Hello,

We sell drive parts online to small machine builders. We need a 200 W AC servo motor with its two cables, to turn a gearbox or ball screw on horizontal axes. We expect to sell 20,000 a year and can pay €65 each, delivered to our warehouse.

It must give 0.637 N m continuously at 3000 rpm and 1.91 N m at peak, and run up to 4500 rpm. The shaft carries 245 N sideways, 5 mm from its end, and 74 N along it in either direction, for 10,000 hours at 3000 rpm. Nothing has to be held with the power off.

The machine's face is fixed: 60 mm square, pilot 50 h7 and 3 mm high, four 5.5 mm holes on a 70 mm circle. The shaft is 14 h6, ends 30 mm from that face and has a 5 x 5 x 20 key. We have 110 mm behind the face, and 20 mm above one side for the cable exits; the cables may bend beyond that. Mass with cables and plugs: 1.3 kg at most.

Our amplifier gives 200 V, 2 A continuous and 6 A peak, through a six-pin M23 plug. A DE-9 plug brings 5 V and takes three RS-422 pairs. After switch-on these rest for 0.35 s, report the rotor's pole for 50 ms, then carry 1024 pulses a turn with an index. Position must be true within 0.15 degrees. Each free cable should be at least 200 mm long.

The motor sits on a metal plate in air at 40 °C, within class B of IEC 60034-1. Coolant drips on body and cables; the machine covers the shaft side.

Most returns are dead encoders. Parcels fall 0.8 m, people lift motors by a cable (allow 30 N), and pulleys are dragged off shafts.

The maker builds small motors. They will only pay for moulds and dies that open straight, and just two of their people can set an encoder.

## Design

**How much motor fits behind the face**

The rating is consistent: 0.637 N m x 314 rad/s = 200 W. The length decides the kind of motor. An induction motor of this size gives about 5 kPa of shear at the rotor. Even with a 30 mm rotor it would need 0.637 / (2π x 0.015² x 5000) = 90 mm of iron, which leaves 20 mm for bearings, end turns and encoder. With permanent magnets, a 26.2 mm rotor and a 30 mm stack need 0.637 / (2π x 0.0131² x 0.030) = 20 kPa, which is reasonable if the heat gets out. So it is a three-phase synchronous motor, driving directly, and without a brake, since nothing has to be held.

I choose twelve teeth and eight poles, with one coil on each tooth. An overlapping winding would add about 8 mm at each end and push a 96.5 mm body past 110, and it takes more labour. Each tooth gets 82 turns of 0.45 mm wire, laid by needle through a 2.2 mm slot opening. Four coils in series make a phase of 2.8 ohms. At 2 A the copper loses 3 x 2² x 2.8 = 34 W cold, at 2 / 0.159 = 12.6 A/mm². That is too much for a winding in still air, so I pot the stator in filled epoxy inside an aluminium frame. The resin also covers every live phase joint inside the motor.

Twelve teeth and eight poles cog 24 times a turn, every 15 degrees. I split the magnets into two rows and offset them by half of that, 7.5 degrees. The offset is built into a sintered core that serves both rows: a dog on each enters a notch in the other. The ribs on the core space the magnets. At 4500 rpm a 1.9 g magnet pulls outward with 0.0019 x 0.0114 x 471² = 4.8 N on about 100 mm² of glue. Glass tape goes over the crowns as a second hold, and the air gap is 0.4 mm.

**Holding the shaft, and keeping the encoder alive**

The side load acts 25 mm in front of the mounting face, and the bearing centres are at 6.5 and 63 mm behind it. The front bearing carries 245 x 88 / 56.5 = 382 N, the rear one 137 N. A slim 6902, rated near 4.3 kN, would last about 7,900 hours at the front. A 6202, near 7.7 kN, gives (7700 / 382)³ million turns, about 45,000 hours. At the rear I use a 6001. Bending in the C45 shaft peaks at the front bearing: 245 x 31.5 / 331 mm³ = 23 MPa. Even tripled by the notches at keyseat and collar, it stays far below C45's fatigue strength of about 250.

For the encoder, a magnetic chip on the shaft's end is cheap and tough, but typically errs by around half a degree untrimmed, and the limit is 0.15. I use a glass disc of 1024 lines. With its track at 14 mm radius, a centring error of 0.015 mm costs 0.06 degrees. The disc also carries pole tracks, and the board is to send these first at switch-on, as the amplifier expects.

The optical gap is 0.08 mm, so it matters which bearing is fixed. From the front bearing, 67.5 mm of aluminium against a mostly steel rotor, warmed by 50 K, would move the gap by up to 67.5 x 11e-6 x 50 = 0.037 mm. From the rear bearing the distance is 12.5 mm and the change at most 0.007. So I fix the rear one: a steel retainer clamps its outer ring, a circlip holds the inner. The front outer ring slides against a wave washer that presses the shaft rearward with about 70 N.

Dragged pulleys and dropped parcels decide which side the mask goes. It stands behind the disc, so a pull on the shaft opens the gap. The shaft can come forward by about 0.15 mm, and the lamp's tower is 1 mm away. A mask in front would be struck.

**Housing and cable exits**

One deep die-cast housing would save joints, but its long bore needs draft, which must then be machined away through the dense skin. I make the frame as a sawn length of 6063 extrusion between a die-cast flange and rear bracket, with a die-cast cover over the encoder. This serves the price too: the extrusion die is cheap and the profile brings its screw holes with it. The notched corners give M5 mounting screws room. Four M3 x 55 screws close the body.

Every die opens straight, so the castings carry no side holes. Cable seats, the cover's cable slot and side threads are milled and drilled afterwards, and the gland's thread is tapped into its moulding. The frame is shrunk over the stator with 0.09 mm. At 140 °C it opens by 54 x 23e-6 x 120 = 0.15 mm, so it drops on.

Anaerobic sealant closes both frame joints, an O-ring the cover, and gaskets the two outlets. The power cable comes in through an M10 gland. Its phase cores run through a notch in the frame into the resin, and its earth core is screwed to bare metal in the bracket. The encoder cable is gripped by a rubber bush and ends in a latched plug on the board. Bearings, magnets, disc, mask, photodiodes, lamp, gland and plugs are bought.

**Assembly with only two encoder setters**

The stack is welded, insulated, wound, connected, put in the frame and potted. The rotor goes into the rear bearing and bracket, then into the stator from behind; the front bearing and flange close the body. The encoder is built once the motor's body is closed. Three gauge readings pick a shim for the gap, so nobody adjusts it by feel. The board is moved within the play of its dowels until A and B stand 90 degrees apart, and the disc is turned to the pole and locked. For service the cover comes off first, with enough lead inside to reach the plug. The power cable stays with the stator. A new disc or board has to be set again.

**Check against the brief**

- Continuous torque: to be tested. I estimate 0.72 N m at 2 A with warm magnets.
- Peak torque: to be tested. The estimate is 1.94 N m at 6 A, hardly above 1.91; this is the tightest margin. If it falls short, the stack must grow; 13.5 mm are free.
- 4500 rpm: at 0.36 N m/A the motor generates 0.36 x 471 / √3 = 98 V between phases, well under 200 V. Running is to be tested.
- Side load and life: met by calculation for bearing fatigue; the grease's life is to be tested. The rear bearing is the worse one: with a 74 N push and a strong 90 N washer its equivalent load is about 355 N, or some 16,000 hours.
- 74 N along the shaft: carried both ways. On a full pull even the usual 70 N of the washer gives way, and the gap may grow to 0.23 mm. Whether the signals survive that is to be tested. If not, a stronger washer is needed, and the bearing's life changes.
- Mounting face, shaft and key: met, with the pilot at 49.99 and the shaft at 13.995 mm.
- Length behind the face: met, 96.5 of 110 mm. Cable exits: met, 16.7 of 20 mm to the top of the gland.
- Mass: met by calculation, 1.1 to 1.2 of 1.3 kg.
- Free cables: met, about 250 mm each for 200.
- Plugs: met. The disc has 1024 lines; the pulses and the switch-on sequence are to be tested once the board's signal chips, which are not drawn, are chosen for more than the 84 °C expected there.
- Position within 0.15 degrees: 0.06 from centring and 0.04 from half a count; the whole is to be tested.
- Class B at 40 °C: to be tested. I expect about 93 °C in the winding at rated load. There is no temperature sensor, so the amplifier's overload trip must protect it; the buyer has yet to confirm its setting.
- Coolant drips: to be tested. The shaft has only a 0.3 mm gap and no lip, so it relies on the machine's cover.
- 0.8 m drop and 30 N cable pull: to be tested. A soft cap covers the shaft. The parcel's cushioning isn't in the model yet; it must keep the disc off the mask. The 6.5 mm power cable is at the top of its gland's range. Only a bush holds the encoder cable; if it slips, add a clamp.
- Dragged pulleys: the disc moves 0.15 of its 1 mm. The buyer must name the pull, to check the rear bearing.
- Straight-opening tools: met.
- Two encoder setters: to be tested. 20,000 a year is about 45 motors a day for each, or some 10 minutes a motor.
- €65: not costed; quotes are needed before release. The extruded frame, and the core and end insulator that each serve in two places, are chosen for it.

design.py (build123d, millimetres) builds the pieces and their assembly, and ends with product, the parts list, where each made piece names the folder of its shop programs. Its other words: bodies: what moves as one, the first standing still; joins: how the copies of a body hold; joints: a tree, each at 0 in the pose drawn; flexible: thin and springy; cables: drawn only; order: each copy with the way it comes from, and how far; show: about six seconds of the product at work; yearly: how many are made in a year; spec: the ratings, loads, sizes and flows of such a product; drives: what moves each axis; tools: tool points with their payload. Part 1 of 2:

FILE: design.py
"""200 W AC servo motor with a 60 mm flange, an optical encoder and two leads.

The pieces are built along Z. In the motor Z points rearward and Y up, and a
station (the sizes that end in _AT) is a distance behind the mounting face.
"""

import math

from build123d import *


# Ratings: N m, rpm and N
RATED_TORQUE, PEAK_TORQUE, TOP_RPM = 0.637, 1.91, 4500
RADIAL_LOAD, THRUST_LOAD = 245, 74

# Outside of the body
SIDE = 60
FLAT_W = 39                     # the flats between the corner notches
EDGE_R, NOTCH_R = 1, 4
LOBE_XY, LOBE_R = 18.3, 4.6     # the lobe in each notch of bracket and cover
FRAME_AT, BRACKET_AT, COVER_AT, BODY_L = 8, 54.5, 62.5, 96.5
FRAME_L = BRACKET_AT - FRAME_AT
BRACKET_T = COVER_AT - BRACKET_AT
COVER_L = BODY_L - COVER_AT
STOCK = 0.5                     # on the machined faces of castings
DRAFT_OUT, DRAFT_IN = 1.7, 4
BLEND_R = 0.5                   # in the inside corners of castings and mouldings
LEAD = 0.4                      # lead-in chamfer
PLAY = 0.04                     # off each spigot

# Screws and dowels: (thread, pitch), and where they stand. Every screw is set with medium thread locker.
M3, M25 = (3, 0.5), (2.5, 0.45)
M3_CLEAR, M25_CLEAR = 3.4, 2.9
EAR_X, EAR_Y = 15.5, 26
BODY_SCREWS = [(-EAR_X, EAR_Y), (-EAR_Y, -EAR_X), (EAR_X, -EAR_Y), (EAR_Y, EAR_X)]
COVER_SCREWS = [(-x, y) for x, y in BODY_SCREWS]
BODY_SCREW_L, COVER_SCREW_L = 55, 35
HEAD_BORE_D, HEAD_BORE_DEPTH = 6, 3.5
DOWEL_XY, DOWEL_D, DOWEL_CLEAR, DOWEL_OUT, DOWEL_DEPTH = (-10.7, -27.6), 2, 2.1, 4, 4.3

# Front flange: pilot 50 h7, four holes of 5.5 on a 70 circle
FLANGE_T, FLANGE_R = 6, 3
PILOT_D, PILOT_H = 50, 3
RECESS_D, RECESS_DEPTH = 44, 1
LAND_D, LAND_H = 36, 0.3        # a low step in the recess, in front of the bearing
MOUNT_PCD, MOUNT_HOLE = 70, 5.5
SHAFT_HOLE = 15.6
SPIGOT_L = 2
FRONT_BOSS_D, FRONT_ROOM_D, FRONT_WEB_AT = 40.6, 48.6, 1.5
RIB_T, RIB_COUNT = 2.4, 6
FLANGE_TAP_DEPTH, FLANGE_DRILL_DEPTH = 5.4, 6.3

# Bearings 6202 and 6001: bore, outside, width, the inner ring's shoulder, ball
FRONT_BEARING, FRONT_BEARING_AT = (15, 35, 11, 21.4, 6), 1
REAR_BEARING, REAR_BEARING_AT = (12, 28, 8, 17.1, 4.8), 59
BEARING_FIT = 0.01              # k5 on the shaft, so the bearings are C3; H7 in the housing
RETAINER_GAP = 0.4              # under its lobes; 0.13 is left with the narrowest ring, so it always bears on the ring
WAVE_OD, WAVE_ID, WAVE_T, WAVES, WAVE_FREE_H, WAVE_SQUEEZE = 34.4, 28, 0.5, 3, 1.9, 0.3
CLIP_GROOVE_D, CLIP_GROOVE_W, CLIP_T = 11.5, 1.1, 1  # DIN 471 for a 12 shaft

# Frame bores
FRAME_BORE, STATOR_D, FRAME_MOUTH = 53, 54, 55
SHRINK_FIT = 0.09               # goes on at 140 C; 0.05 is left with the frame at 90 C
CORE_NOTCH_W = 6                # in the rear end, for the phase cores

# Stator: 12 teeth
TEETH, STATOR_BORE, STACK_AT, SHEET_T, SHEETS = 12, 27, 17, 0.5, 60
STACK_L = SHEETS * SHEET_T
TOOTH_W, TOOTH_NECK, TIP_BACK, SLOT_FLOOR, SLOT_GAP, SLOT_R = 3.6, 14.9, 13.85, 23.5, 2.2, 0.25
WELD_NOTCHES, WELD_NOTCH_R = 6, 0.8
HALF_PITCH = 180 / TEETH
PEG_R, PEG_D, PEG_L, PEG_GRIP, PEG_ANGLES = 24.9, 1.5, 2.5, 0.08, range(30, 360, 60)
LINER_T, LINER_OUT = 0.2, 0.65  # it stands out at each end of the stack, under the lips of the saddles
INSULATOR_D, INSULATOR_PLAY, INSULATOR_BASE_H, SADDLE_H, SADDLE_R = 51.4, 0.05, 0.7, 1.3, 0.55
CHEEK_T, CHEEK_H, WALL_H, STANDOFF_W, STANDOFF_T, STANDOFF_H = 0.9, 3.3, 4.1, 3, 1.6, 5.1
PIN_D, PIN_L, PIN_GRIP, PIN_DEPTH, PIN_X, PIN_Y = 1, 5, 0.01, 2.3, 24.3, 3.1
WIRE_D, TURNS = 0.45, 82        # four coils a phase, 2.8 ohms cold; with the magnets at 110 C, 0.72 N m at 2 A and 1.94 N m at 6 A
COIL_BUILD = (1.4, 3.6)         # at the tooth's neck and at its root
NEEDLE_LANE = 1.2               # stays free between two coils
RING_OD, RING_ID, RING_T = 51.4, 29, 1
RING_AT = STACK_AT + STACK_L + STANDOFF_H
PIN_HOLE, TERMINAL_HOLE = 1.25, 1.75
TERMINAL_D, TERMINAL_L, TERMINAL_R, TERMINAL_ANGLES = 1.5, 2.2, 17.5, (72, 90, 108)
RESIN_FRONT_AT, RESIN_NOSE_AT, RESIN_NOSE_D = 11.4, 12.3, 42  # its front face steps back round the bearing boss
RESIN_RELIEF_AT, RESIN_RELIEF_D = 12.9, 36  # and again behind the outer ring, which floats
RESIN_REAR_AT, RESIN_REAR_D = 55.2, 52

# Shaft: 14 h6, with a key 5 x 5 x 20 to DIN 6885
SHAFT_D, SHAFT_OUT = 14, 30
KEY_W, KEY_L, KEY_DEPTH, KEY_AT, KEY_GRIP = 5, 20, 3, -17.5, 0.03  # seat P9
COLLAR_D, CORE_SEAT_D, NECK_D, STUB_D = 19, 16, 15, 8
HUB_AT, SHAFT_END_AT = 70, 76.5
SHIM_D, SHIM_T = 12, 0.5        # from 0.2 to 0.8 in steps of 0.02; it sets the optical gap
STUB_PLAY = 0.01                # the disc runs true within 0.015
SHAFT_TAP_DEPTH, SHAFT_DRILL_DEPTH, CENTRE_D = 7, 8.5, 4
PRESS_FIT = 0.04                # the core seat is ground 0.03 to 0.04 over its reamed bores
CAP_WALL, CAP_AT, CAP_L = 0.4, -33.5, 29.5

# Rotor: 8 poles in two offset rows
POLES, ROW_OFFSET = 8, 7.5
CORE_D, CORE_L, CORE_RIB_W, CORE_RIB_H = 20, STACK_L / 2, 0.9, 0.5
DOG_W, DOG_H, DOG_DRAFT = 3, 0.8, 10
MAGNET_T, MAGNET_EDGE, MAGNET_ANGLE, MAGNET_L, GLUE_LINE, ROTOR_D = 2.8, 1.1, 39, 14.8, 0.05, 26.2
MAGNET_R = CORE_D / 2 + GLUE_LINE
PLATE_D, PLATE_T = 25, 2
PLATE_BORE = CORE_SEAT_D - 0.01  # tighter than the cores: warm brass outgrows the shaft

# Rear bracket, measured from its front face
ROOM_D, WEB_Z = 53, 5.5
STOP_Z = REAR_BEARING_AT + RETAINER_GAP - BRACKET_AT
SEAT_END_Z = REAR_BEARING_AT + REAR_BEARING[2] - BRACKET_AT
REAR_BOSS_D, REAR_BOSS_Z, SHOULDER_D = 34, 14.5, 24
COVER_SPIGOT_D, COVER_SPIGOT_ID, COVER_SPIGOT_L = 54, 47, 3.9
ORING_CORD, ORING_GROOVE_D, ORING_GROOVE_W, ORING_LAND = 1.5, 51.6, 2, 1
SCREW_R = 20.3                  # the circle of all screws inside
RETAINER_ANGLES, CARRIER_ANGLES, POST_ANGLES = (30, 150, 270), (60, 180, 300), (0, 120, 240)
PAD_W = 5.6
WIRE_SLOT_W, WIRE_SLOT_R = 8.8, 3
EARTH_X, EARTH_Y, EARTH_Z = -1.35, 22.5, 3.65  # the earth screw's seat, on the floor of the slot
EARTH_BOSS_W, EARTH_BOSS_Y, EARTH_BOSS_Z = 8.4, 16.8, 1
RETAINER_T, RETAINER_D, RETAINER_LOBE_R = 2.5, 33, 3.6
LUG_D, LUG_T, LUG_REACH, LUG_H, LUG_BARREL_D, LUG_BARREL_L, LUG_ANGLE = 5.5, 0.8, 4.25, 5, 2.4, 3, 20
LOCK_WASHER_D, LOCK_WASHER_T = 5.5, 0.45

# Encoder cover
COVER_DRAFT, COVER_DRAFT_IN, COVER_END_T = 0.8, 1.8, 2.5
SCREW_NOTCH_DEPTH, SCREW_NOTCH_R = 4.5, 3.8
SEAT_DEPTH, PLUG_SLOT = 0.5, (10, 6)  # the board's plug goes through end first

# Encoder, 1024 lines
CARRIER_AT = BRACKET_AT + REAR_BOSS_Z
CARRIER_D, CARRIER_T, CARRIER_BORE, CARRIER_PILOT_L, CARRIER_NOTCH_Y = 48.6, 2.5, 20, 1.5, 20.5
SHROUD_ID, SHROUD_T, SHROUD_ANGLE, POST_D = 34.4, 2.4, 80, 6
POST_TAP_DEPTH, POST_DRILL_DEPTH = 6.3, 7.2
BOARD_DOWEL_ANGLES, BOARD_DOWEL_L, DOWEL_POST_D = (210, 330), 6, 5
HUB_D, HUB_FLANGE_D, HUB_FLANGE_T, HUB_L, HUB_BORE_DEPTH = 12, 18, 1.5, 10.5, 7
HUB_SPIGOT_D, HUB_LAND_D, HUB_GLUE_DEPTH = 11.5, 14, 0.15
HUB_KEY_R, HUB_KEY_D, HUB_KEY_DEPTH = 3.7, 1.2, 2  # a hollow pin key turns the disc to the pole, through the board's bore
DISC_D, DISC_BORE, DISC_T, DISC_AT = 33, 12, 1, 78.5  # its chrome faces rearward, to the mask
TRACK_R, OPTICS_ANGLE, OPTICAL_GAP = 14, 270, 0.08
LAMP_D, LAMP_H, STRIP_W = 4.7, 5.5, 3.5
MASK_SIZE, MASK_GLUE = (9, 5, 0.5), 0.02
MASK_AT = DISC_AT + DISC_T + OPTICAL_GAP  # behind the disc: a pull on the shaft opens the gap
TOWER_W, TOWER_T, TOWER_GAP = 14, 7.6, 1  # the gap leaves the disc all of the shaft's end play
SENSOR_SIZE = (9, 6, 1.9)
BOARD_AT = MASK_AT + MASK_SIZE[2] + MASK_GLUE + SENSOR_SIZE[2]
BOARD_D, BOARD_T, BOARD_BORE, BOARD_HOLE = 47.4, 1.6, 9, 2.7
LEAD_NOTCH_W, LEAD_NOTCH_Y, STRIP_NOTCH_W, STRIP_NOTCH_Y = 13, 16.5, 6, -21
WAYS, WAY_PITCH, SOCKET_SIZE, SOCKET_Y = 9, 1.25, (14.5, 4.2, 4.2), 12  # JST GH
STRIP_SOCKET_SIZE, STRIP_SOCKET_Y, STRIP_PITCH = (6.1, 5.6, 2), -16.2, 1.5  # Hirose FH12, three contacts to each track

# Cable outlets
GASKET_T, POWER_GAP, OUTLET_GAP = 1.5, 1, 1.2  # free; foam squeezed by 33%, rubber by 20%
OUTLET_TAP_DEPTH, OUTLET_DRILL_DEPTH = 3.5, 4.2  # blind, so that no screw passes a gasket
POWER_AT, POWER_L, POWER_W, POWER_H, POWER_R = 55.25, 14.5, 22, 5.2, 2.5
POWER_SCREW_X, POWER_SCREW_Z, POWER_LUG_T = 8.5, 2.7, 2.2
POWER_POCKETS, POWER_POCKET_D = [(-8.4, 3.6), (8.4, 3.6)], 2.4
POWER_GASKET_W, POWER_WINDOW_D = 12.4, 7
GLAND_THREAD, GLAND_THREAD_L, GLAND_AF, GLAND_H = (10, 1), 5, 13, 10.5
GLAND_LIP_D, GLAND_LIP_DEPTH = 8.5, 0.6  # the sealing ring shows round the cable
OUTLET_AT, OUTLET_L, OUTLET_W, OUTLET_H, OUTLET_R, OUTLET_SCREW_X = 69.5, 11, 28, 8, 3.5, 10.5
OUTLET_COLLAR_D = 4.9
BUSH_D, BUSH_H, BUSH_DRAFT, BUSH_SQUEEZE, SLEEVE_L, SLEEVE_BORE = 9, 5, 5, 0.5, 3.4, 4.2
POWER_CABLE_D, ENCODER_CABLE_D = 6.5, 6
CORE_WIRE_D, SIGNAL_WIRE_D = 1.5, 0.9
CORE_PITCH, CORE_BEND_Y = 1.6, 23.5  # the phase cores run side by side from there
CORES_AT = RING_AT + RING_T + CORE_WIRE_D / 2

# Labels
FILM_T = 0.15
NAMEPLATE_SIZE, NAMEPLATE_AT = (34, 21), 29
LABEL_SIZE, LABEL_AT, LABEL_X = (25, 15), 86.5, -4.5

# Plugs: M23 x 1 with six pins, and DE-9
M23_D, M23_BORE, M23_NOSE_L, M23_GRIP_D, M23_L, M23_INSERT_Z, M23_PIN_R = 23, 20, 16, 26, 56.5, 11, 6
M23_BACK_THREAD, M23_BACK_L = (22, 1), 6  # the grip screws on the shell and shuts the insert in
HOOD_W, HOOD_T, HOOD_L, NECK_W, NECK_T, DSUB_L = 31, 12.6, 19.5, 21, 14, 37.5
NECK_STEP, WAIST_L, WAIST_W = 1.5, 5, 19.8  # the neck is drawn in behind the locking screws
DSUB_SHELL, DSUB_PITCH, DSUB_ROWS, DSUB_SCREWS = (17.8, 9.2, 6), 2.77, 2.84, 25
DSUB_FLANGE_T, DSUB_INSERT_T = 0.8, 3.5  # IEC 60807-3: the insert ends level with the flange, and leaves the shell's whole depth to the socket


def tan(angle):
    return math.tan(math.radians(angle))


def polar(radius, angle):
    return radius * math.cos(math.radians(angle)), radius * math.sin(math.radians(angle))


def level(z):
    return Plane.XY.offset(z)


def top_face(y, z):
    """A plane on the motor's top: its x runs across, its normal points up."""
    return Plane((0, y, z), x_dir=(1, 0, 0), z_dir=(0, 1, 0))


def half_section(*points):
    """The (radius, z) outline of something turned."""
    with BuildSketch(Plane.XZ) as section:
        Polygon(*points, align=None)
    return section.sketch


def circles(plane, places, d):
    with BuildSketch(plane) as holes:
        with Locations(*places):
            Circle(d / 2)
    return holes.sketch


def annulus(z, outer, inner):
    with BuildSketch(level(z)) as ring:
        Circle(outer / 2)
        Circle(inner / 2, mode=Mode.SUBTRACT)
    return ring.sketch


def drafted(sketch, amount, angle):
    """A level sketch pulled along Z, its sides leaning in by the draft."""
    way = (0, 0, math.copysign(1, amount))
    with BuildPart() as prisms:
        for face in sketch.faces():
            with BuildPart(mode=Mode.PRIVATE) as prism:
                extrude(face, amount=abs(amount), dir=way)
                draft(prism.faces().filter_by(Axis.Z, reverse=True), Plane(face.center(), z_dir=way), angle)
            add(prism.part)
    return prisms.part


def inside_corners(part):
    """The edges at which two faces meet in a hollow."""
    normals = {}
    for face in part.faces():
        for edge in face.edges():
            normals.setdefault(edge, []).append(face.normal_at(edge @ 0.5))
    return ShapeList(edge for edge, (a, *b) in normals.items() if b and a.get_angle(b[0]) > 20 and part.solid().is_inside(edge @ 0.5 + (a - b[0]) / 50))


def body_section(z, lobes=False):
    """The square with its four notched corners."""
    with BuildSketch(level(z)) as section:
        Rectangle(SIDE, FLAT_W)
        Rectangle(FLAT_W, SIDE)
        if lobes:
            with GridLocations(2 * LOBE_XY, 2 * LOBE_XY, 2, 2):
                Circle(LOBE_R)
        corners = section.vertices().group_by(lambda v: round(math.hypot(v.X, v.Y), 2))
        fillet(corners[-1], EDGE_R)
        fillet(section.vertices().group_by(lambda v: round(math.hypot(v.X, v.Y), 2))[0], 1.5 * EDGE_R if lobes else NOTCH_R)
    return section.sketch


# ---------------------------------------------------------------- housing

def flange_casting():
    """The flange as it leaves the die, which parts at the mounting face."""
    boss_end = FRONT_BEARING_AT + FRONT_BEARING[2] + STOCK
    rim_end = FRAME_AT + SPIGOT_L + STOCK
    core_r = FRONT_BEARING[1] / 2 - 0.3
    with BuildPart() as casting:
        with BuildSketch(level(-STOCK), mode=Mode.PRIVATE) as plan:
            RectangleRounded(SIDE, SIDE, FLANGE_R)
        add(drafted(plan.sketch, FLANGE_T + STOCK, DRAFT_OUT))
        add(drafted(body_section(-STOCK), FRAME_AT + 2 * STOCK, DRAFT_OUT))
        add(drafted(circles(level(-STOCK), [(0, 0)], PILOT_D + 2 * STOCK), STOCK - PILOT_H, DRAFT_IN))
        add(drafted(circles(level(-PILOT_H), [(0, 0)], RECESS_D), RECESS_DEPTH, 30), mode=Mode.SUBTRACT)
        add(drafted(circles(level(RECESS_DEPTH - PILOT_H), [(0, 0)], LAND_D), -LAND_H, 72))
        add(drafted(circles(level(FRAME_AT + STOCK), [(0, 0)], FRAME_BORE + 2 * STOCK), SPIGOT_L, DRAFT_IN))
        # the room round the bearing boss, and the ribs across it
        add(drafted(circles(level(rim_end), [(0, 0)], FRONT_ROOM_D + 1), FRONT_WEB_AT - rim_end, DRAFT_IN), mode=Mode.SUBTRACT)
        add(drafted(circles(level(FRONT_WEB_AT), [(0, 0)], FRONT_BOSS_D + 1), boss_end - FRONT_WEB_AT, DRAFT_IN - 1))
        with BuildSketch(level(FRONT_WEB_AT), mode=Mode.PRIVATE) as plan:
            with PolarLocations((FRONT_BOSS_D + FRONT_ROOM_D) / 4, RIB_COUNT):
                Rectangle(6, RIB_T + 0.6)
        add(drafted(plan.sketch, FRAME_AT - FRONT_WEB_AT, DRAFT_IN))
        add(drafted(circles(level(boss_end), [(0, 0)], 2 * core_r), STOCK - boss_end, DRAFT_IN - 1), mode=Mode.SUBTRACT)
        add(drafted(circles(level(STOCK), [(0, 0)], SHAFT_HOLE - 2 * STOCK), -PILOT_H, 2 * DRAFT_IN), mode=Mode.SUBTRACT)
        fillet(inside_corners(casting.part).filter_by(lambda edge: abs(edge.center().Z - FLANGE_T) > 0.01), BLEND_R)
    return casting.part


def make_front_flange():
    pilot, spigot, bore = PILOT_D / 2 - 0.005, (FRAME_BORE - PLAY) / 2, (FRONT_BEARING[1] + BEARING_FIT) / 2
    rim_end, boss_end = FRAME_AT + SPIGOT_L, FRONT_BEARING_AT + FRONT_BEARING[2]
    with BuildPart() as flange:
        add(flange_casting())
        # mounting face and pilot
        revolve(half_section((SIDE, 0), (pilot, 0), (pilot, LEAD - PILOT_H), (pilot - 2 * LEAD, -LEAD - PILOT_H), (SIDE, -LEAD - PILOT_H)), Axis.Z, mode=Mode.SUBTRACT)
        # spigot for the frame
        revolve(half_section((SIDE, FRAME_AT), (spigot, FRAME_AT), (spigot, rim_end - LEAD), (spigot - LEAD, rim_end), (FRONT_ROOM_D / 2 - 1, rim_end),
                             (FRONT_ROOM_D / 2 - 1, boss_end + 1), (SIDE, boss_end + 1)), Axis.Z, mode=Mode.SUBTRACT)
        # bearing seat, and the gap round the shaft
        revolve(half_section((0, -PILOT_H), (SHAFT_HOLE / 2, -PILOT_H), (SHAFT_HOLE / 2, 0), (bore, 0), (bore, boss_end - LEAD), (bore + LEAD, boss_end),
                             (FRONT_BOSS_D / 2 + 1, boss_end), (FRONT_BOSS_D / 2 + 1, boss_end + 1), (0, boss_end + 1)), Axis.Z, mode=Mode.SUBTRACT)
        with PolarLocations(MOUNT_PCD / 2, 4, 45):
            Hole(MOUNT_HOLE / 2)
        extrude(circles(level(FRAME_AT), BODY_SCREWS, M3[0]), amount=-FLANGE_TAP_DEPTH, mode=Mode.SUBTRACT)
        extrude(circles(level(FRAME_AT), BODY_SCREWS, M3[0] - M3[1]), amount=-FLANGE_DRILL_DEPTH, mode=Mode.SUBTRACT)
        extrude(circles(level(FRAME_AT), [DOWEL_XY], DOWEL_D), amount=-DOWEL_DEPTH, mode=Mode.SUBTRACT)
    return flange.part


def make_frame():
    """A length of extrusion; the stator is shrunk in up to the shoulder."""
    front, seat, mouth = FRAME_BORE / 2, (STATOR_D - SHRINK_FIT) / 2, FRAME_MOUTH / 2
    shoulder, step = STACK_AT - FRAME_AT, FRAME_L - SPIGOT_L - LEAD
    with BuildPart() as frame:
        extrude(body_section(0), amount=FRAME_L)
        with Locations(*BODY_SCREWS, *COVER_SCREWS):
            Hole(M3_CLEAR / 2)
        revolve(half_section((0, 0), (front + LEAD, 0), (front, LEAD), (front, shoulder), (seat, shoulder), (seat, step - 1), (mouth, step),
                             (mouth, FRAME_L - LEAD), (mouth + LEAD, FRAME_L), (0, FRAME_L)), Axis.Z, mode=Mode.SUBTRACT)
        with Locations((*DOWEL_XY, 0), (*DOWEL_XY, FRAME_L)):
            Hole(DOWEL_CLEAR / 2, DOWEL_DEPTH)
        with Locations((0, SIDE / 2, FRAME_L)):
            Box(CORE_NOTCH_W, 10, SPIGOT_L, align=(Align.CENTER, Align.CENTER, Align.MAX), mode=Mode.SUBTRACT)
    return frame.part


def wire_slot():
    """The way of the power cores through the bracket's top."""
    front = -SPIGOT_L - STOCK
    with BuildSketch(level(front)) as plan:
        with Locations((0, EARTH_Y + 3 * STOCK)):
            Rectangle(WIRE_SLOT_W - STOCK, 14, align=(Align.CENTER, Align.MIN))
    return drafted(plan.sketch, WEB_Z - front, DRAFT_IN)


def bracket_casting():
    """The bracket as it leaves the die, which parts at the front face."""
    front, rear = -SPIGOT_L - STOCK, BRACKET_T + STOCK
    rim_end = BRACKET_T + COVER_SPIGOT_L + STOCK
    with BuildPart() as casting:
        with BuildSketch(level(-STOCK), mode=Mode.PRIVATE) as plan:
            add(body_section(0, lobes=True))
            # stock for the power outlet's seat
            with Locations((0, SIDE / 2)):
                Trapezoid(POWER_W + 2 * STOCK / tan(15), STOCK, 15, align=(Align.CENTER, Align.MIN))
        add(drafted(plan.sketch, BRACKET_T + 2 * STOCK, DRAFT_OUT))
        add(drafted(circles(level(-STOCK), [(0, 0)], FRAME_MOUTH + 2 * STOCK + 0.2), -SPIGOT_L, DRAFT_IN))
        add(drafted(circles(level(rear), [(0, 0)], COVER_SPIGOT_D + 2 * STOCK + 0.2), COVER_SPIGOT_L, DRAFT_IN - 1))
        # the room for the stator's leads, and their slot
        add(drafted(circles(level(front), [(0, 0)], ROOM_D), WEB_Z - front, DRAFT_IN), mode=Mode.SUBTRACT)
        add(wire_slot(), mode=Mode.SUBTRACT)
        # the boss for the earth screw, and a stop under each lobe of the retainer
        with BuildSketch(level(WEB_Z), mode=Mode.PRIVATE) as plan:
            with Locations((0, EARTH_BOSS_Y)):
                Rectangle(EARTH_BOSS_W, EARTH_Y + STOCK - EARTH_BOSS_Y, align=(Align.CENTER, Align.MIN))
        add(drafted(plan.sketch, EARTH_BOSS_Z - WEB_Z, DRAFT_IN))
        add(drafted(circles(level(WEB_Z), [polar(SCREW_R, a) for a in RETAINER_ANGLES], 2 * RETAINER_LOBE_R), STOP_Z - WEB_Z, 2 * DRAFT_IN))
        # the rear: a trough round the bearing boss, with pads for the screws
        add(drafted(circles(level(rim_end), [(0, 0)], COVER_SPIGOT_ID + 0.6), BRACKET_T - rim_end, DRAFT_IN + 1), mode=Mode.SUBTRACT)
        add(drafted(circles(level(BRACKET_T), [(0, 0)], REAR_BOSS_D), REAR_BOSS_Z + STOCK - BRACKET_T, DRAFT_IN))
        with BuildSketch(level(BRACKET_T), mode=Mode.PRIVATE) as plan:
            with Locations(*[Location(polar(SCREW_R, a), a) for a in CARRIER_ANGLES]):
                Rectangle(9, PAD_W + 0.6)
        add(drafted(plan.sketch, REAR_BOSS_Z + STOCK - BRACKET_T, DRAFT_IN))
        add(drafted(circles(level(WEB_Z), [(0, 0)], REAR_BEARING[1] - 0.6), SEAT_END_Z - STOCK - WEB_Z, DRAFT_IN), mode=Mode.SUBTRACT)
        add(drafted(circles(level(SEAT_END_Z - STOCK), [(0, 0)], SHOULDER_D - 0.8), 4, 2 * DRAFT_IN), mode=Mode.SUBTRACT)
        fillet(inside_corners(casting.part), BLEND_R)
    return casting.part


def make_rear_bracket():
    front, rear = (FRAME_MOUTH - PLAY) / 2, (COVER_SPIGOT_D - PLAY) / 2
    bore = (REAR_BEARING[1] + BEARING_FIT) / 2
    rim_end, shoulder, room = BRACKET_T + COVER_SPIGOT_L, SHOULDER_D / 2, ROOM_D / 2 - 1
    with BuildPart() as bracket:
        add(bracket_casting())
        # front spigot
        revolve(half_section((SIDE, 0), (front, 0), (front, LEAD - SPIGOT_L), (front - LEAD, -SPIGOT_L), (room, -SPIGOT_L), (room, -SPIGOT_L - 1), (SIDE, -SPIGOT_L - 1)), Axis.Z, mode=Mode.SUBTRACT)
        # bearing seat, the carrier's pilot bore and its face
        revolve(half_section((0, WEB_Z), (bore + LEAD, WEB_Z), (bore, WEB_Z + LEAD), (bore, SEAT_END_Z), (shoulder, SEAT_END_Z),
                             (shoulder, REAR_BOSS_Z), (SIDE, REAR_BOSS_Z), (SIDE, REAR_BOSS_Z + 1), (0, REAR_BOSS_Z + 1)), Axis.Z, mode=Mode.SUBTRACT)
        # rear spigot with the O-ring's groove
        revolve(half_section((SIDE, BRACKET_T), (rear, BRACKET_T), (rear, rim_end - LEAD), (rear - LEAD, rim_end), (COVER_SPIGOT_ID / 2, rim_end),
                             (COVER_SPIGOT_ID / 2, REAR_BOSS_Z), (SIDE, REAR_BOSS_Z)), Axis.Z, mode=Mode.SUBTRACT)
        extrude(annulus(BRACKET_T + ORING_LAND, SIDE, ORING_GROOVE_D), amount=ORING_GROOVE_W, mode=Mode.SUBTRACT)
        with Locations(*BODY_SCREWS):
            Hole(M3_CLEAR / 2)
        with Locations(*[polar(SCREW_R, a) for a in RETAINER_ANGLES]):
            Hole(M25_CLEAR / 2)
        extrude(circles(level(BRACKET_T), BODY_SCREWS, HEAD_BORE_D), amount=-HEAD_BORE_DEPTH, mode=Mode.SUBTRACT)
        with Locations(*COVER_SCREWS):
            Hole(M3[0] / 2)
        with Locations(DOWEL_XY):
            Hole(DOWEL_D / 2)
        carrier_screws = [polar(SCREW_R, a) for a in CARRIER_ANGLES]
        extrude(circles(level(REAR_BOSS_Z), carrier_screws, M25[0]), amount=-POST_TAP_DEPTH, mode=Mode.SUBTRACT)
        extrude(circles(level(REAR_BOSS_Z), carrier_screws, M25[0] - M25[1]), amount=-POST_DRILL_DEPTH, mode=Mode.SUBTRACT)
        # the power outlet's seat, milled level with the frame, and its two threads
        seat, outlet_screws = top_face(SIDE / 2, POWER_AT + POWER_SCREW_Z - BRACKET_AT), [(-POWER_SCREW_X, 0), (POWER_SCREW_X, 0)]
        split(bisect_by=seat, keep=Keep.BOTTOM)
        extrude(circles(seat, outlet_screws, M25[0]), amount=-OUTLET_TAP_DEPTH, mode=Mode.SUBTRACT)
        extrude(circles(seat, outlet_screws, M25[0] - M25[1]), amount=-OUTLET_DRILL_DEPTH, mode=Mode.SUBTRACT)
        # the slot is milled down to the earth screw's seat, which stays bare
        with BuildSketch(top_face(EARTH_Y, EARTH_Z + WIRE_SLOT_R)):
            RectangleRounded(WIRE_SLOT_W, 15, WIRE_SLOT_R, align=(Align.CENTER, Align.MIN))
        extrude(amount=SIDE / 2, mode=Mode.SUBTRACT)
        extrude(circles(top_face(EARTH_Y, EARTH_Z), [(EARTH_X, 0)], M3[0]), amount=EARTH_BOSS_Y - EARTH_Y - 2 * M3[1], mode=Mode.SUBTRACT)
    return bracket.part


def cover_room():
    """The cover's hollow; at its far end it goes round the four screw notches."""
    floor = COVER_L - COVER_END_T
    with BuildPart() as room:
        add(drafted(circles(level(-STOCK), [(0, 0)], COVER_SPIGOT_D - 0.6), floor + STOCK, COVER_DRAFT_IN))
        fillet(room.edges().sort_by(Axis.Z)[-1], 1.5)
        add(drafted(circles(level(floor), COVER_SCREWS, 2 * (SCREW_NOTCH_R + COVER_END_T + 0.3)), -SCREW_NOTCH_DEPTH, 2 * DRAFT_IN), mode=Mode.SUBTRACT)
    return room.part


def cover_casting():
    """The cover as it leaves the die, which parts at the rim."""
    with BuildPart() as casting:
        add(drafted(body_section(-STOCK, lobes=True), COVER_L + STOCK, COVER_DRAFT))
        fillet(casting.edges().group_by(Axis.Z)[-1], 0.4)
        # a notch for each screw head, open to the corner
        with BuildSketch(level(COVER_L), mode=Mode.PRIVATE) as plan:
            with PolarLocations(0, 4):
                with Locations((EAR_X + 6 - SCREW_NOTCH_R, EAR_Y + 6 - SCREW_NOTCH_R)):
                    RectangleRounded(12, 12, SCREW_NOTCH_R - 0.2)
        add(drafted(plan.sketch, -SCREW_NOTCH_DEPTH, DRAFT_IN), mode=Mode.SUBTRACT)
        add(cover_room(), mode=Mode.SUBTRACT)
    return casting.part


def make_encoder_cover():
    bore, depth = COVER_SPIGOT_D / 2, COVER_SPIGOT_L + LEAD
    seat = top_face(SIDE / 2 - SEAT_DEPTH, OUTLET_AT - COVER_AT)
    with BuildPart() as cover:
        add(cover_casting())
        revolve(half_section((0, -1), (SIDE, -1), (SIDE, 0), (bore + LEAD, 0), (bore, 2 * LEAD), (bore, depth), (0, depth)), Axis.Z, mode=Mode.SUBTRACT)
        with Locations(*COVER_SCREWS):
            Hole(M3_CLEAR / 2)
        extrude(circles(level(0), [DOWEL_XY], DOWEL_CLEAR), amount=DOWEL_DEPTH, mode=Mode.SUBTRACT)
        # the outlet's seat, with the slot for the lead and two threads
        with BuildSketch(seat):
            RectangleRounded(OUTLET_W + 1, OUTLET_L + 1, OUTLET_R + 0.5)
        extrude(amount=1, mode=Mode.SUBTRACT)
        with BuildSketch(seat):
            SlotOverall(*PLUG_SLOT)
        extrude(amount=-8, mode=Mode.SUBTRACT)
        extrude(circles(seat, OUTLET_SCREWS, M25[0]), amount=-OUTLET_TAP_DEPTH, mode=Mode.SUBTRACT)
        extrude(circles(seat, OUTLET_SCREWS, M25[0] - M25[1]), amount=-OUTLET_DRILL_DEPTH, mode=Mode.SUBTRACT)
    return cover.part


def make_bearing_retainer():
    """It bears on the outer ring alone, and clamps it with 1 kN when the screws are set at 0.2 N m."""
    with BuildPart() as retainer:
        with BuildSketch() as outline:
            Circle(RETAINER_D / 2)
            with Locations(*[Location(polar(SCREW_R - 3, a), a) for a in RETAINER_ANGLES]):
                SlotCenterToCenter(6, 2 * RETAINER_LOBE_R)
            fillet(outline.vertices().filter_by(lambda v: abs(math.hypot(v.X, v.Y) - RETAINER_D / 2) < 0.01 and abs(v.Y) > 0.01), 2)
        extrude(amount=RETAINER_T)
        Hole(SHOULDER_D / 2)
        with Locations(*[polar(SCREW_R, a) for a in RETAINER_ANGLES]):
            Hole(M25[0] / 2)
    return retainer.part


# ---------------------------------------------------------------- stator

def slot_edge(x, gap):
    """How far from a tooth's middle a side may stand at x, to keep gap to its neighbour's."""
    return x * tan(HALF_PITCH) - gap / 2 / math.cos(math.radians(HALF_PITCH))


def stator_section(z=0):
    """Yoke and teeth."""
    side = [(SLOT_FLOOR + 1, TOOTH_W / 2), (TOOTH_NECK, TOOTH_W / 2), (TIP_BACK, slot_edge(TIP_BACK, SLOT_GAP)), (TIP_BACK - 2, slot_edge(TIP_BACK - 2, SLOT_GAP))]
    with BuildSketch(level(z)) as section:
        Circle(STATOR_D / 2)
        RegularPolygon(SLOT_FLOOR, TEETH, major_radius=False, rotation=HALF_PITCH, mode=Mode.SUBTRACT)
        with PolarLocations(0, TEETH):
            Polygon(*side, *[(x, -y) for x, y in reversed(side)], align=None)
        Circle(STATOR_BORE / 2, mode=Mode.SUBTRACT)
        fillet(section.vertices().filter_by(lambda v: abs(math.hypot(v.X, v.Y) - math.hypot(SLOT_FLOOR, TOOTH_W / 2)) < 0.01), SLOT_R)
    return section.sketch


def make_lamination():
    with BuildPart() as lamination:
        extrude(stator_section(), amount=SHEET_T)
        with PolarLocations(STATOR_D / 2, WELD_NOTCHES):
            Hole(WELD_NOTCH_R)
        with Locations(*[polar(PEG_R, a) for a in PEG_ANGLES]):
            Hole(PEG_D / 2)
    return lamination.part


def make_slot_liner():
    """Film, folded round the slot between the tooth along X and the next."""
    half = [Vector(TIP_BACK, slot_edge(TIP_BACK, SLOT_GAP)), Vector(TOOTH_NECK, TOOTH_W / 2), Vector(SLOT_FLOOR, TOOTH_W / 2)]
    corners = [*half, Vector(SLOT_FLOOR, SLOT_FLOOR * tan(HALF_PITCH)), *[Vector(p.X, -p.Y).rotate(Axis.Z, 2 * HALF_PITCH) for p in reversed(half)]]
    with BuildPart() as liner:
        with BuildSketch():
            with BuildLine():
                FilletPolyline(*corners, radius=2 * LINER_T)
                offset(amount=LINER_T, side=Side.LEFT)
            make_face()
        extrude(amount=STACK_L + 2 * LINER_OUT, dir=(0, 0, 1))
    return liner.part


COIL_IN, COIL_OUT = TOOTH_NECK + LINER_T + INSULATOR_PLAY, SLOT_FLOOR - LINER_T - INSULATOR_PLAY
COIL_CORE_W = TOOTH_W + 2 * LINER_T
TOOTH_ANGLES = [360 * k / TEETH for k in range(TEETH)]
PIN_PLACES = [(Rot(0, 0, a) * Pos(PIN_X, y)).position for a in TOOTH_ANGLES for y in (-PIN_Y, PIN_Y)]


def make_end_insulator():
    """Caps the twelve teeth; z = 0 rests on the end of the stack, and six pegs are pressed into its yoke."""
    start = COIL_IN - CHEEK_T
    with BuildPart() as insulator:
        # the base lies between the liners' ends
        with BuildSketch():
            Circle(INSULATOR_D / 2)
            RegularPolygon(SLOT_FLOOR + INSULATOR_PLAY, TEETH, major_radius=False, rotation=HALF_PITCH, mode=Mode.SUBTRACT)
            with PolarLocations(start, TEETH):
                Rectangle(PIN_X - start, TOOTH_W - 2 * INSULATOR_PLAY, align=(Align.MIN, Align.CENTER))
        extrude(amount=INSULATOR_BASE_H)
        # the outer wall takes the pins, and a cheek keeps each coil from the bore
        with BuildSketch(level(INSULATOR_BASE_H), mode=Mode.PRIVATE) as plan:
            Circle(INSULATOR_D / 2)
            RegularPolygon(COIL_OUT, TEETH, major_radius=False, rotation=HALF_PITCH, mode=Mode.SUBTRACT)
        add(drafted(plan.sketch, WALL_H - INSULATOR_BASE_H, 1))
        with BuildSketch(level(INSULATOR_BASE_H), mode=Mode.PRIVATE) as plan:
            with PolarLocations(start, TEETH):
                Rectangle(CHEEK_T, 2 * slot_edge(start, NEEDLE_LANE), align=(Align.MIN, Align.CENTER))
        add(drafted(plan.sketch, CHEEK_H - INSULATOR_BASE_H, 1))
        # the saddles that the wire is wound over lap the liners' ends
        with BuildSketch(Plane.YZ.offset(COIL_IN - 0.3), mode=Mode.PRIVATE) as section:
            with Locations((0, INSULATOR_BASE_H)):
                Rectangle(COIL_CORE_W, SADDLE_H - INSULATOR_BASE_H, align=(Align.CENTER, Align.MIN))
            fillet(section.vertices().group_by(Axis.Y)[-1], SADDLE_R)
        saddle = extrude(section.sketch, amount=COIL_OUT - COIL_IN + 0.6, mode=Mode.PRIVATE)
        with PolarLocations(0, TEETH):
            add(saddle)
        # the standoffs carry the connection ring
        with BuildSketch(level(WALL_H), mode=Mode.PRIVATE) as plan:
            with PolarLocations(PIN_X, TEETH):
                Rectangle(STANDOFF_T, STANDOFF_W)
        add(drafted(plan.sketch, STANDOFF_H - WALL_H, 2))
        extrude(circles(level(WALL_H), PIN_PLACES, PIN_D - PIN_GRIP), amount=-PIN_DEPTH, mode=Mode.SUBTRACT)
        extrude(circles(level(0), [polar(PEG_R, a) for a in PEG_ANGLES], PEG_D + PEG_GRIP), amount=-PEG_L)
        chamfer(insulator.edges().group_by(Axis.Z)[0], LEAD)
    return insulator.part


def make_coil():
    """The winding of one tooth, with its two ends wrapped on the pins."""
    core_l, top = STACK_L + 2 * SADDLE_H, STACK_L / 2 + WALL_H
    with BuildPart() as coil:
        # the turns, which fill 75% of it, as one solid
        for x, build in zip((COIL_IN, COIL_OUT), COIL_BUILD):
            with BuildSketch(Plane.YZ.offset(x)):
                RectangleRounded(COIL_CORE_W + 2 * build, core_l + 2 * build, SADDLE_R + build)
        loft()
        with BuildSketch(Plane.YZ):
            RectangleRounded(COIL_CORE_W, core_l, SADDLE_R)
        extrude(amount=STATOR_D, mode=Mode.SUBTRACT)
        with BuildSketch(level(top)):
            with Locations((PIN_X, -PIN_Y), (PIN_X, PIN_Y)):
                Rectangle(1.8, WIRE_D, align=(Align.MAX, Align.CENTER))
                Circle(PIN_D / 2 + WIRE_D)
                Circle(PIN_D / 2, mode=Mode.SUBTRACT)
        extrude(amount=WIRE_D)
    return coil.part


def make_connection_ring():
    """The board that joins the twelve coils in a star."""
    with BuildPart() as ring:
        extrude(annulus(0, RING_OD, RING_ID), amount=RING_T)
        with Locations(*PIN_PLACES):
            Hole(PIN_HOLE / 2)
        with Locations(*[polar(TERMINAL_R, a) for a in TERMINAL_ANGLES]):
            Hole(TERMINAL_HOLE / 2)
    return ring.part


def core_way(k):
    """A phase core lies on the ring, from its terminal outward between two coil pins."""
    x = CORE_PITCH * (1 - k)
    terminal, bend, end = (*polar(TERMINAL_R, TERMINAL_ANGLES[k]), CORES_AT), (x, CORE_BEND_Y, CORES_AT), (x, SIDE / 2, CORES_AT)
    with BuildLine() as way:
        if x:
            Line(end, bend)
            TangentArc(bend, terminal, tangent=(0, -1, 0))
        else:
            Line(end, terminal)
    return way.wire()


def make_stator_resin():
    """Cast under vacuum in the frame, round a mandrel. It fills the slots and covers coils, pins, ring and terminals by 0.4 at least."""
    bore, front, seat, rear = STATOR_BORE / 2, FRAME_BORE / 2, (STATOR_D - SHRINK_FIT) / 2, RESIN_REAR_D / 2
    stack_end, step = STACK_AT + STACK_L, BRACKET_AT - SPIGOT_L - LEAD - 1
    insulator = make_end_insulator()
    with BuildPart() as resin:
        revolve(half_section((bore, RESIN_RELIEF_AT), (RESIN_RELIEF_D / 2, RESIN_RELIEF_AT), (RESIN_RELIEF_D / 2 + LEAD, RESIN_NOSE_AT),
                             (RESIN_NOSE_D / 2, RESIN_NOSE_AT), (RESIN_NOSE_D / 2 + 1, RESIN_FRONT_AT), (front, RESIN_FRONT_AT), (front, STACK_AT), (seat, STACK_AT),
                             (seat, step), (rear + (RESIN_REAR_AT - step) * tan(DRAFT_IN), step), (rear, RESIN_REAR_AT), (bore, RESIN_REAR_AT)), Axis.Z)
        extrude(stator_section(STACK_AT), amount=STACK_L, mode=Mode.SUBTRACT)
        with Locations(Pos(0, 0, stack_end), Pos(0, 0, STACK_AT) * FLIP):
            add(insulator, mode=Mode.SUBTRACT)
        for piece, station in ((make_slot_liner(), STACK_AT - LINER_OUT), (make_coil(), STACK_AT + STACK_L / 2)):
            with Locations((0, 0, station)), PolarLocations(0, TEETH):
                add(piece, mode=Mode.SUBTRACT)
        extrude(annulus(RING_AT, RING_OD, RING_ID), amount=RING_T, mode=Mode.SUBTRACT)
        extrude(circles(level(stack_end + WALL_H - PIN_DEPTH), PIN_PLACES, PIN_D), amount=PIN_L, mode=Mode.SUBTRACT)
        extrude(circles(level(RING_AT), [polar(TERMINAL_R, a) for a in TERMINAL_ANGLES], TERMINAL_HOLE), amount=TERMINAL_L, mode=Mode.SUBTRACT)
        for way in map(core_way, range(3)):
            sweep(circles(Plane(way @ 0, z_dir=way % 0), [(0, 0)], CORE_WIRE_D + INSULATOR_PLAY), way, mode=Mode.SUBTRACT)
    return resin.solids().sort_by(SortBy.VOLUME)[-1]


# ---------------------------------------------------------------- rotor

COLLAR_AT = FRONT_BEARING_AT + FRONT_BEARING[2]
CORE_SEAT_AT, NECK_AT = STACK_AT - PLATE_T, STACK_AT + STACK_L + PLATE_T + 1
CLIP_AT = REAR_BEARING_AT + REAR_BEARING[2]
# (diameter, from, to) of each step; all but the collar and the neck are ground
SHAFT_STEPS = [(SHAFT_D - 0.005, -SHAFT_OUT, -PILOT_H), (FRONT_BEARING[0] + BEARING_FIT, -PILOT_H, COLLAR_AT), (COLLAR_D, COLLAR_AT, CORE_SEAT_AT),
               (CORE_SEAT_D + PRESS_FIT, CORE_SEAT_AT, NECK_AT), (NECK_D, NECK_AT, REAR_BEARING_AT), (REAR_BEARING[0] + BEARING_FIT, REAR_BEARING_AT, HUB_AT - SHIM_T),
               (STUB_D - STUB_PLAY, HUB_AT - SHIM_T, SHAFT_END_AT)]
KEY_SEAT = Plane((SHAFT_D / 2 - KEY_DEPTH, 0, KEY_AT), x_dir=(0, 0, 1), z_dir=(1, 0, 0))


def shaft_profile(steps):
    """(radius, z) along the steps. Each has a lead-in on the side away from the collar; a low shoulder is all lead-in."""
    radii, points = [0, *(d / 2 for d, _, _ in steps), 0], []
    for (_, start, end), before, r, after in zip(steps, radii, radii[1:], radii[2:]):
        rise = r - (before if end <= COLLAR_AT else after)
        lead = rise if rise < 2 * LEAD else LEAD
        if end <= COLLAR_AT:
            points += [(r - lead, start), (r, start + lead), (r, end)]
        elif start >= CORE_SEAT_AT:
            points += [(r, start), (r, end - lead), (r - lead, end)]
        else:
            points += [(r, start), (r, end)]
    return list(dict.fromkeys((round(r, 4), round(z, 4)) for r, z in points))


def make_shaft():
    with BuildPart() as shaft:
        revolve(half_section((0, -SHAFT_OUT), *shaft_profile(SHAFT_STEPS), (0, SHAFT_END_AT)), Axis.Z)
        extrude(annulus(CLIP_AT, COLLAR_D, CLIP_GROOVE_D), amount=CLIP_GROOVE_W, mode=Mode.SUBTRACT)
        with BuildSketch(KEY_SEAT):
            SlotOverall(KEY_L - KEY_GRIP, KEY_W - KEY_GRIP)
        extrude(amount=KEY_W, mode=Mode.SUBTRACT)
        with Locations((0, 0, SHAFT_END_AT)):
            CounterSinkHole(M3[0] / 2, CENTRE_D / 2, SHAFT_TAP_DEPTH, 60)
            Hole((M3[0] - M3[1]) / 2, SHAFT_DRILL_DEPTH)
        revolve(half_section((0, -SHAFT_OUT), (CENTRE_D / 2, -SHAFT_OUT), (0, CENTRE_D / 2 / tan(30) - SHAFT_OUT)), Axis.Z, mode=Mode.SUBTRACT)
    return shaft.part


def core_section(z=0):
    """A rib stands between each two magnets."""
    with BuildSketch(level(z)) as section:
        Circle(CORE_D / 2)
        with PolarLocations(CORE_D / 2, POLES, 180 / POLES):
            RectangleRounded(2 * CORE_RIB_H, CORE_RIB_W, 0.2)
    return section.sketch


def rotor_core_pressing(bore):
    """One row's core. Two go on face to face, and the dog of each enters the other's notch: that offsets the rows."""
    dog_angle = 90 + ROW_OFFSET / 2
    with BuildPart() as core:
        extrude(core_section(), amount=CORE_L)
        for angle, height, width, mode in ((dog_angle, DOG_H, DOG_W, Mode.ADD), (dog_angle + 180, -DOG_H - 0.1, DOG_W + 2 * PLAY, Mode.SUBTRACT)):
            with BuildSketch(level(CORE_L), mode=Mode.PRIVATE) as plan:
                Rectangle(CORE_D, width, rotation=angle, align=(Align.MIN, Align.CENTER))
            add(drafted(plan.sketch, height, DOG_DRAFT), mode=mode)
        extrude(core_section(), amount=CORE_L + DOG_H, mode=Mode.INTERSECT)
        Hole(bore / 2)
    return core.part


def make_rotor_core():
    with BuildPart() as core:
        add(rotor_core_pressing(CORE_SEAT_D))
        with Locations(FLIP):
            CounterSinkHole(CORE_SEAT_D / 2, CORE_SEAT_D / 2 + LEAD, counter_sink_angle=90)
    return core.part


def make_balance_plate():
    """The rotor is balanced by drilling into these."""
    with BuildPart() as plate:
        extrude(annulus(0, PLATE_D, PLATE_BORE), amount=PLATE_T)
        chamfer(plate.edges().filter_by(GeomType.CIRCLE).group_by(SortBy.RADIUS)[0].sort_by(Axis.Z)[0], LEAD)
    return plate.part


def magnet_section(z=0):
    """Crowned, for a nearly sinusoidal field."""
    r, half = MAGNET_R, MAGNET_ANGLE / 2
    with BuildSketch(level(z)) as section:
        with BuildLine():
            ThreePointArc(polar(r, -half), (r, 0), polar(r, half))
            Line(polar(r, half), polar(r + MAGNET_EDGE, half))
            ThreePointArc(polar(r + MAGNET_EDGE, half), (r + MAGNET_T, 0), polar(r + MAGNET_EDGE, -half))
            Line(polar(r + MAGNET_EDGE, -half), polar(r, -half))
        make_face()
    return section.sketch


def make_magnet():
    with BuildPart() as magnet:
        extrude(magnet_section(), amount=MAGNET_L, dir=(0, 0, 1))
    return magnet.part


def make_magnet_band():
    """Glass tape over one row; its resin fills the valleys between the crowns."""
    with BuildPart() as band:
        with BuildSketch():
            Circle(ROTOR_D / 2)
            Circle(MAGNET_R + MAGNET_EDGE, mode=Mode.SUBTRACT)
            with PolarLocations(0, POLES):
                add(magnet_section(), mode=Mode.SUBTRACT)
        extrude(amount=MAGNET_L)
    return band.part


# ---------------------------------------------------------------- encoder

def make_disc_hub():
    """The disc lies on the flange's land, is centred by its track on the hub's bore, and is bonded there.
    The elastic glue outside the land and round the spigot takes up the 0.01 by which the hub outgrows the glass."""
    hub, rim, land, spigot, bore, seat = HUB_D / 2, HUB_FLANGE_D / 2, HUB_LAND_D / 2, HUB_SPIGOT_D / 2, STUB_D / 2, DISC_AT - HUB_AT
    with BuildPart() as part:
        revolve(half_section((bore + LEAD, 0), (hub, 0), (hub, seat - HUB_FLANGE_T), (rim, seat - HUB_FLANGE_T), (rim, seat - HUB_GLUE_DEPTH),
                             (land + LEAD, seat - HUB_GLUE_DEPTH), (land, seat), (spigot, seat), (spigot, HUB_L - LEAD), (spigot - LEAD, HUB_L),
                             (M3_CLEAR / 2, HUB_L), (M3_CLEAR / 2, HUB_BORE_DEPTH), (bore, HUB_BORE_DEPTH), (bore, LEAD)), Axis.Z)
        with Locations((-HUB_KEY_R, 0, HUB_L), (HUB_KEY_R, 0, HUB_L)):
            Hole(HUB_KEY_D / 2, HUB_KEY_DEPTH)
    return part.part


POST_Z, TOWER_Z = BOARD_AT - CARRIER_AT, DISC_AT - TOWER_GAP - CARRIER_AT
BOARD_DOWELS = [polar(SCREW_R, a) for a in BOARD_DOWEL_ANGLES]

def carrier_casting():
    """The carrier as it leaves the die, which parts at its underside."""
    lamp = Location(polar(TRACK_R, OPTICS_ANGLE), OPTICS_ANGLE)
    with BuildPart() as casting:
        with BuildSketch(level(-STOCK), mode=Mode.PRIVATE) as base:
            Circle(CARRIER_D / 2)
            with Locations((0, CARRIER_NOTCH_Y)):
                Rectangle(LEAD_NOTCH_W - 1, 10, align=(Align.CENTER, Align.MIN), mode=Mode.SUBTRACT)
            fillet(base.vertices().filter_by(lambda v: v.Y > 1), 1)
        add(drafted(base.sketch, CARRIER_T + STOCK, DRAFT_IN))
        add(drafted(circles(level(-STOCK), [(0, 0)], SHOULDER_D + 2 * STOCK), -CARRIER_PILOT_L, DRAFT_IN))
        # a shroud round the disc in three arcs, each with a post for the board
        with BuildSketch(level(CARRIER_T), mode=Mode.PRIVATE) as plan:
            with BuildLine():
                for a in POST_ANGLES:
                    arc = CenterArc((0, 0), (SHROUD_ID + SHROUD_T) / 2, a - SHROUD_ANGLE / 2, SHROUD_ANGLE, mode=Mode.PRIVATE)
            for a in POST_ANGLES:
                SlotArc(arc, SHROUD_T, rotation=a - POST_ANGLES[-1])
        add(drafted(plan.sketch, DISC_AT + DISC_T - CARRIER_AT - CARRIER_T, DRAFT_IN - 1))
        add(drafted(circles(level(CARRIER_T), [polar(SCREW_R, a) for a in POST_ANGLES], POST_D), POST_Z + STOCK - CARRIER_T, DRAFT_OUT))
        add(drafted(circles(level(CARRIER_T), BOARD_DOWELS, DOWEL_POST_D), POST_Z + STOCK - CARRIER_T, DRAFT_OUT))
        fillet(inside_corners(casting.part), BLEND_R)
        # the tower that holds the lamp under the disc, with a slot for the lamp's strip
        with BuildSketch(level(CARRIER_T), mode=Mode.PRIVATE) as plan:
            with Locations(lamp):
                RectangleRounded(TOWER_T, TOWER_W, 1.5)
        add(drafted(plan.sketch, TOWER_Z - CARRIER_T, DRAFT_IN - 1))
        with BuildSketch(level(POST_Z), mode=Mode.PRIVATE) as plan:
            with Locations(lamp):
                Rectangle(12, STRIP_W + 1.5, align=(Align.MIN, Align.CENTER))
        add(drafted(plan.sketch, CARRIER_T - POST_Z, DRAFT_IN), mode=Mode.SUBTRACT)
        add(drafted(circles(level(-CARRIER_PILOT_L - STOCK), [(0, 0)], CARRIER_BORE), CARRIER_PILOT_L + STOCK + CARRIER_T, DRAFT_IN + 1), mode=Mode.SUBTRACT)
    return casting.part


def make_optics_carrier():
    pilot = (SHOULDER_D - PLAY) / 2
    posts = [polar(SCREW_R, a) for a in POST_ANGLES]
    with BuildPart() as carrier:
        add(carrier_casting())
        revolve(half_section((SIDE, 0), (pilot, 0), (pilot, LEAD - CARRIER_PILOT_L), (pilot - LEAD, -CARRIER_PILOT_L), (0, -CARRIER_PILOT_L), (0, -5), (SIDE, -5)), Axis.Z, mode=Mode.SUBTRACT)
        split(bisect_by=level(POST_Z), keep=Keep.BOTTOM)
        with Locations(*[polar(SCREW_R, a) for a in CARRIER_ANGLES]):
            Hole(M25_CLEAR / 2)
        extrude(circles(level(POST_Z), posts, M25[0]), amount=-POST_TAP_DEPTH, mode=Mode.SUBTRACT)
        extrude(circles(level(POST_Z), posts, M25[0] - M25[1]), amount=-POST_DRILL_DEPTH, mode=Mode.SUBTRACT)
        extrude(circles(level(POST_Z), BOARD_DOWELS, DOWEL_D), amount=-DOWEL_DEPTH, mode=Mode.SUBTRACT)
        extrude(circles(level(CARRIER_T), [polar(TRACK_R, OPTICS_ANGLE)], LAMP_D + 0.1), amount=POST_Z, mode=Mode.SUBTRACT)
    return carrier.part


def make_encoder_board():
    with BuildPart() as board:
        with BuildSketch() as outline:
            Circle(BOARD_D / 2)
            with Locations((0, LEAD_NOTCH_Y)):
                RectangleRounded(LEAD_NOTCH_W, 12, 1.5, align=(Align.CENTER, Align.MIN), mode=Mode.SUBTRACT)
            with Locations((0, STRIP_NOTCH_Y)):
                RectangleRounded(STRIP_NOTCH_W, 6, 1, align=(Align.CENTER, Align.MAX), mode=Mode.SUBTRACT)
            Circle(BOARD_BORE / 2, mode=Mode.SUBTRACT)
        extrude(amount=BOARD_T)
        with Locations(*[polar(SCREW_R, a) for a in POST_ANGLES]):
            Hole(BOARD_HOLE / 2)
        with Locations(*BOARD_DOWELS):
            Hole(DOWEL_CLEAR / 2)
    return board.part


# ---------------------------------------------------------------- outlets and labels

POWER_SCREWS = [(-POWER_SCREW_X, -POWER_SCREW_Z), (POWER_SCREW_X, -POWER_SCREW_Z)]
OUTLET_SCREWS = [(-OUTLET_SCREW_X, 0), (OUTLET_SCREW_X, 0)]


def power_outlet_moulding():
    with BuildPart() as block:
        with BuildSketch(mode=Mode.PRIVATE) as plan:
            RectangleRounded(POWER_W, POWER_L, POWER_R)
        add(drafted(plan.sketch, POWER_H, 1.5))
        fillet(block.edges().group_by(Axis.Z)[-1], 0.8)
        # two rails land on the housing, with the gasket between them
        with BuildSketch(mode=Mode.PRIVATE) as plan:
            RectangleRounded(POWER_W, POWER_L, POWER_R)
            Rectangle(POWER_GASKET_W + 0.2, POWER_W, mode=Mode.SUBTRACT)
        add(drafted(plan.sketch, -POWER_GAP, 1.5))
        # the screw heads sit in the rear corners
        with BuildSketch(level(POWER_H), mode=Mode.PRIVATE) as plan:
            with Locations(*[(x + math.copysign(2.5, x), y - 2.5) for x, y in POWER_SCREWS]):
                RectangleRounded(10.2, 10.2, 2.6)
        add(drafted(plan.sketch, POWER_LUG_T - POWER_H, 2), mode=Mode.SUBTRACT)
        with Locations(*POWER_SCREWS):
            Hole(M25_CLEAR / 2)
        # cored out from below
        add(drafted(circles(level(-POWER_GAP), POWER_POCKETS, POWER_POCKET_D), POWER_GAP + POWER_H - 1.8, 2), mode=Mode.SUBTRACT)
        add(drafted(circles(level(0), [(0, 0)], GLAND_THREAD[0] - GLAND_THREAD[1] - 0.4), POWER_H, 1), mode=Mode.SUBTRACT)
        fillet(inside_corners(block.part).filter_by_position(Axis.Z, 1, POWER_H), BLEND_R - 0.1)
    return block.part


def make_power_outlet():
    with BuildPart() as block:
        add(power_outlet_moulding())
        Hole(GLAND_THREAD[0] / 2)
    return block.part


def make_power_gasket():
    """Closed-cell foam."""
    with BuildPart() as gasket:
        with BuildSketch():
            RectangleRounded(POWER_GASKET_W, POWER_L, 0.5)
            Circle(POWER_WINDOW_D / 2, mode=Mode.SUBTRACT)
        extrude(amount=GASKET_T)
    return gasket.part


def make_encoder_outlet():
    with BuildPart() as block:
        with BuildSketch(mode=Mode.PRIVATE) as plan:
            RectangleRounded(OUTLET_W, OUTLET_L, OUTLET_R)
        add(drafted(plan.sketch, OUTLET_H, 1.5))
        fillet(block.edges().group_by(Axis.Z)[-1], 0.8)
        # the cone that closes the bush on the cable
        add(drafted(circles(level(0), [(0, 0)], BUSH_D - BUSH_SQUEEZE), BUSH_H + 2 * LEAD, BUSH_DRAFT), mode=Mode.SUBTRACT)
        Hole(ENCODER_CABLE_D / 2 + 0.15)
        # cored out from below
        with BuildSketch(mode=Mode.PRIVATE) as plan:
            with GridLocations(13.2, 0, 2, 1):
                SlotOverall(7.4, 2, rotation=90)
        add(drafted(plan.sketch, OUTLET_H - 1.8, 1.5), mode=Mode.SUBTRACT)
        fillet(inside_corners(block.part), BLEND_R - 0.1)
        # collars carry the screws through the gasket to the cover
        add(drafted(circles(level(0), OUTLET_SCREWS, OUTLET_COLLAR_D), -OUTLET_GAP, 1.5))
        add(drafted(circles(level(-OUTLET_GAP), OUTLET_SCREWS, M25_CLEAR + 0.2), OUTLET_GAP + OUTLET_H, 0.8), mode=Mode.SUBTRACT)
    return block.part


def make_encoder_gasket():
    """A flat gasket, with a bush above that grips the jacket and a sleeve below that lines the cover's slot."""
    with BuildPart() as gasket:
        with BuildSketch():
            RectangleRounded(OUTLET_W, OUTLET_L, OUTLET_R)
        extrude(amount=GASKET_T)
        add(drafted(circles(level(GASKET_T), [(0, 0)], BUSH_D), BUSH_H, BUSH_DRAFT))
        with BuildSketch():
            SlotOverall(*PLUG_SLOT)
        extrude(amount=-SLEEVE_L)
        extrude(circles(level(GASKET_T), [(0, 0)], ENCODER_CABLE_D), amount=BUSH_H, mode=Mode.SUBTRACT)
        Hole(SLEEVE_BORE / 2)
        with Locations(*OUTLET_SCREWS):
            Hole(OUTLET_COLLAR_D / 2)
    return gasket.part


def film(size):
    with BuildPart() as label:
        with BuildSketch():
            RectangleRounded(*size, 0.6)
        extrude(amount=FILM_T)
    return label.part


def make_nameplate():
    return film(NAMEPLATE_SIZE)


def make_approval_label():
    return film(LABEL_SIZE)


# ---------------------------------------------------------------- bought parts

def inner_ring(bore, outside, width, shoulder, ball):
    # its eight balls are one solid with it, without their cage
    with BuildPart() as ring:
        extrude(annulus(0, shoulder, bore), amount=width)
        chamfer(ring.edges().filter_by(GeomType.CIRCLE).group_by(SortBy.RADIUS)[0], 0.3)
        with Locations((0, 0, width / 2)), PolarLocations((bore + outside) / 4, 8):
            Sphere(ball / 2)
    return ring.part


def outer_ring(bore, outside, width, shoulder, ball):
    """With its raceway and its two seals."""
    with BuildPart() as ring:
        extrude(annulus(0, outside, bore + outside - shoulder), amount=width)
        chamfer(ring.edges().filter_by(GeomType.CIRCLE).group_by(SortBy.RADIUS)[-1], 0.3)
        with Locations((0, 0, width / 2)):
            Torus((bore + outside) / 4, ball / 2 + 0.02, mode=Mode.SUBTRACT)
        for z in (0.4, width - 1):
            extrude(annulus(z, outside - 2, shoulder + 0.6), amount=0.6)
    return ring.part
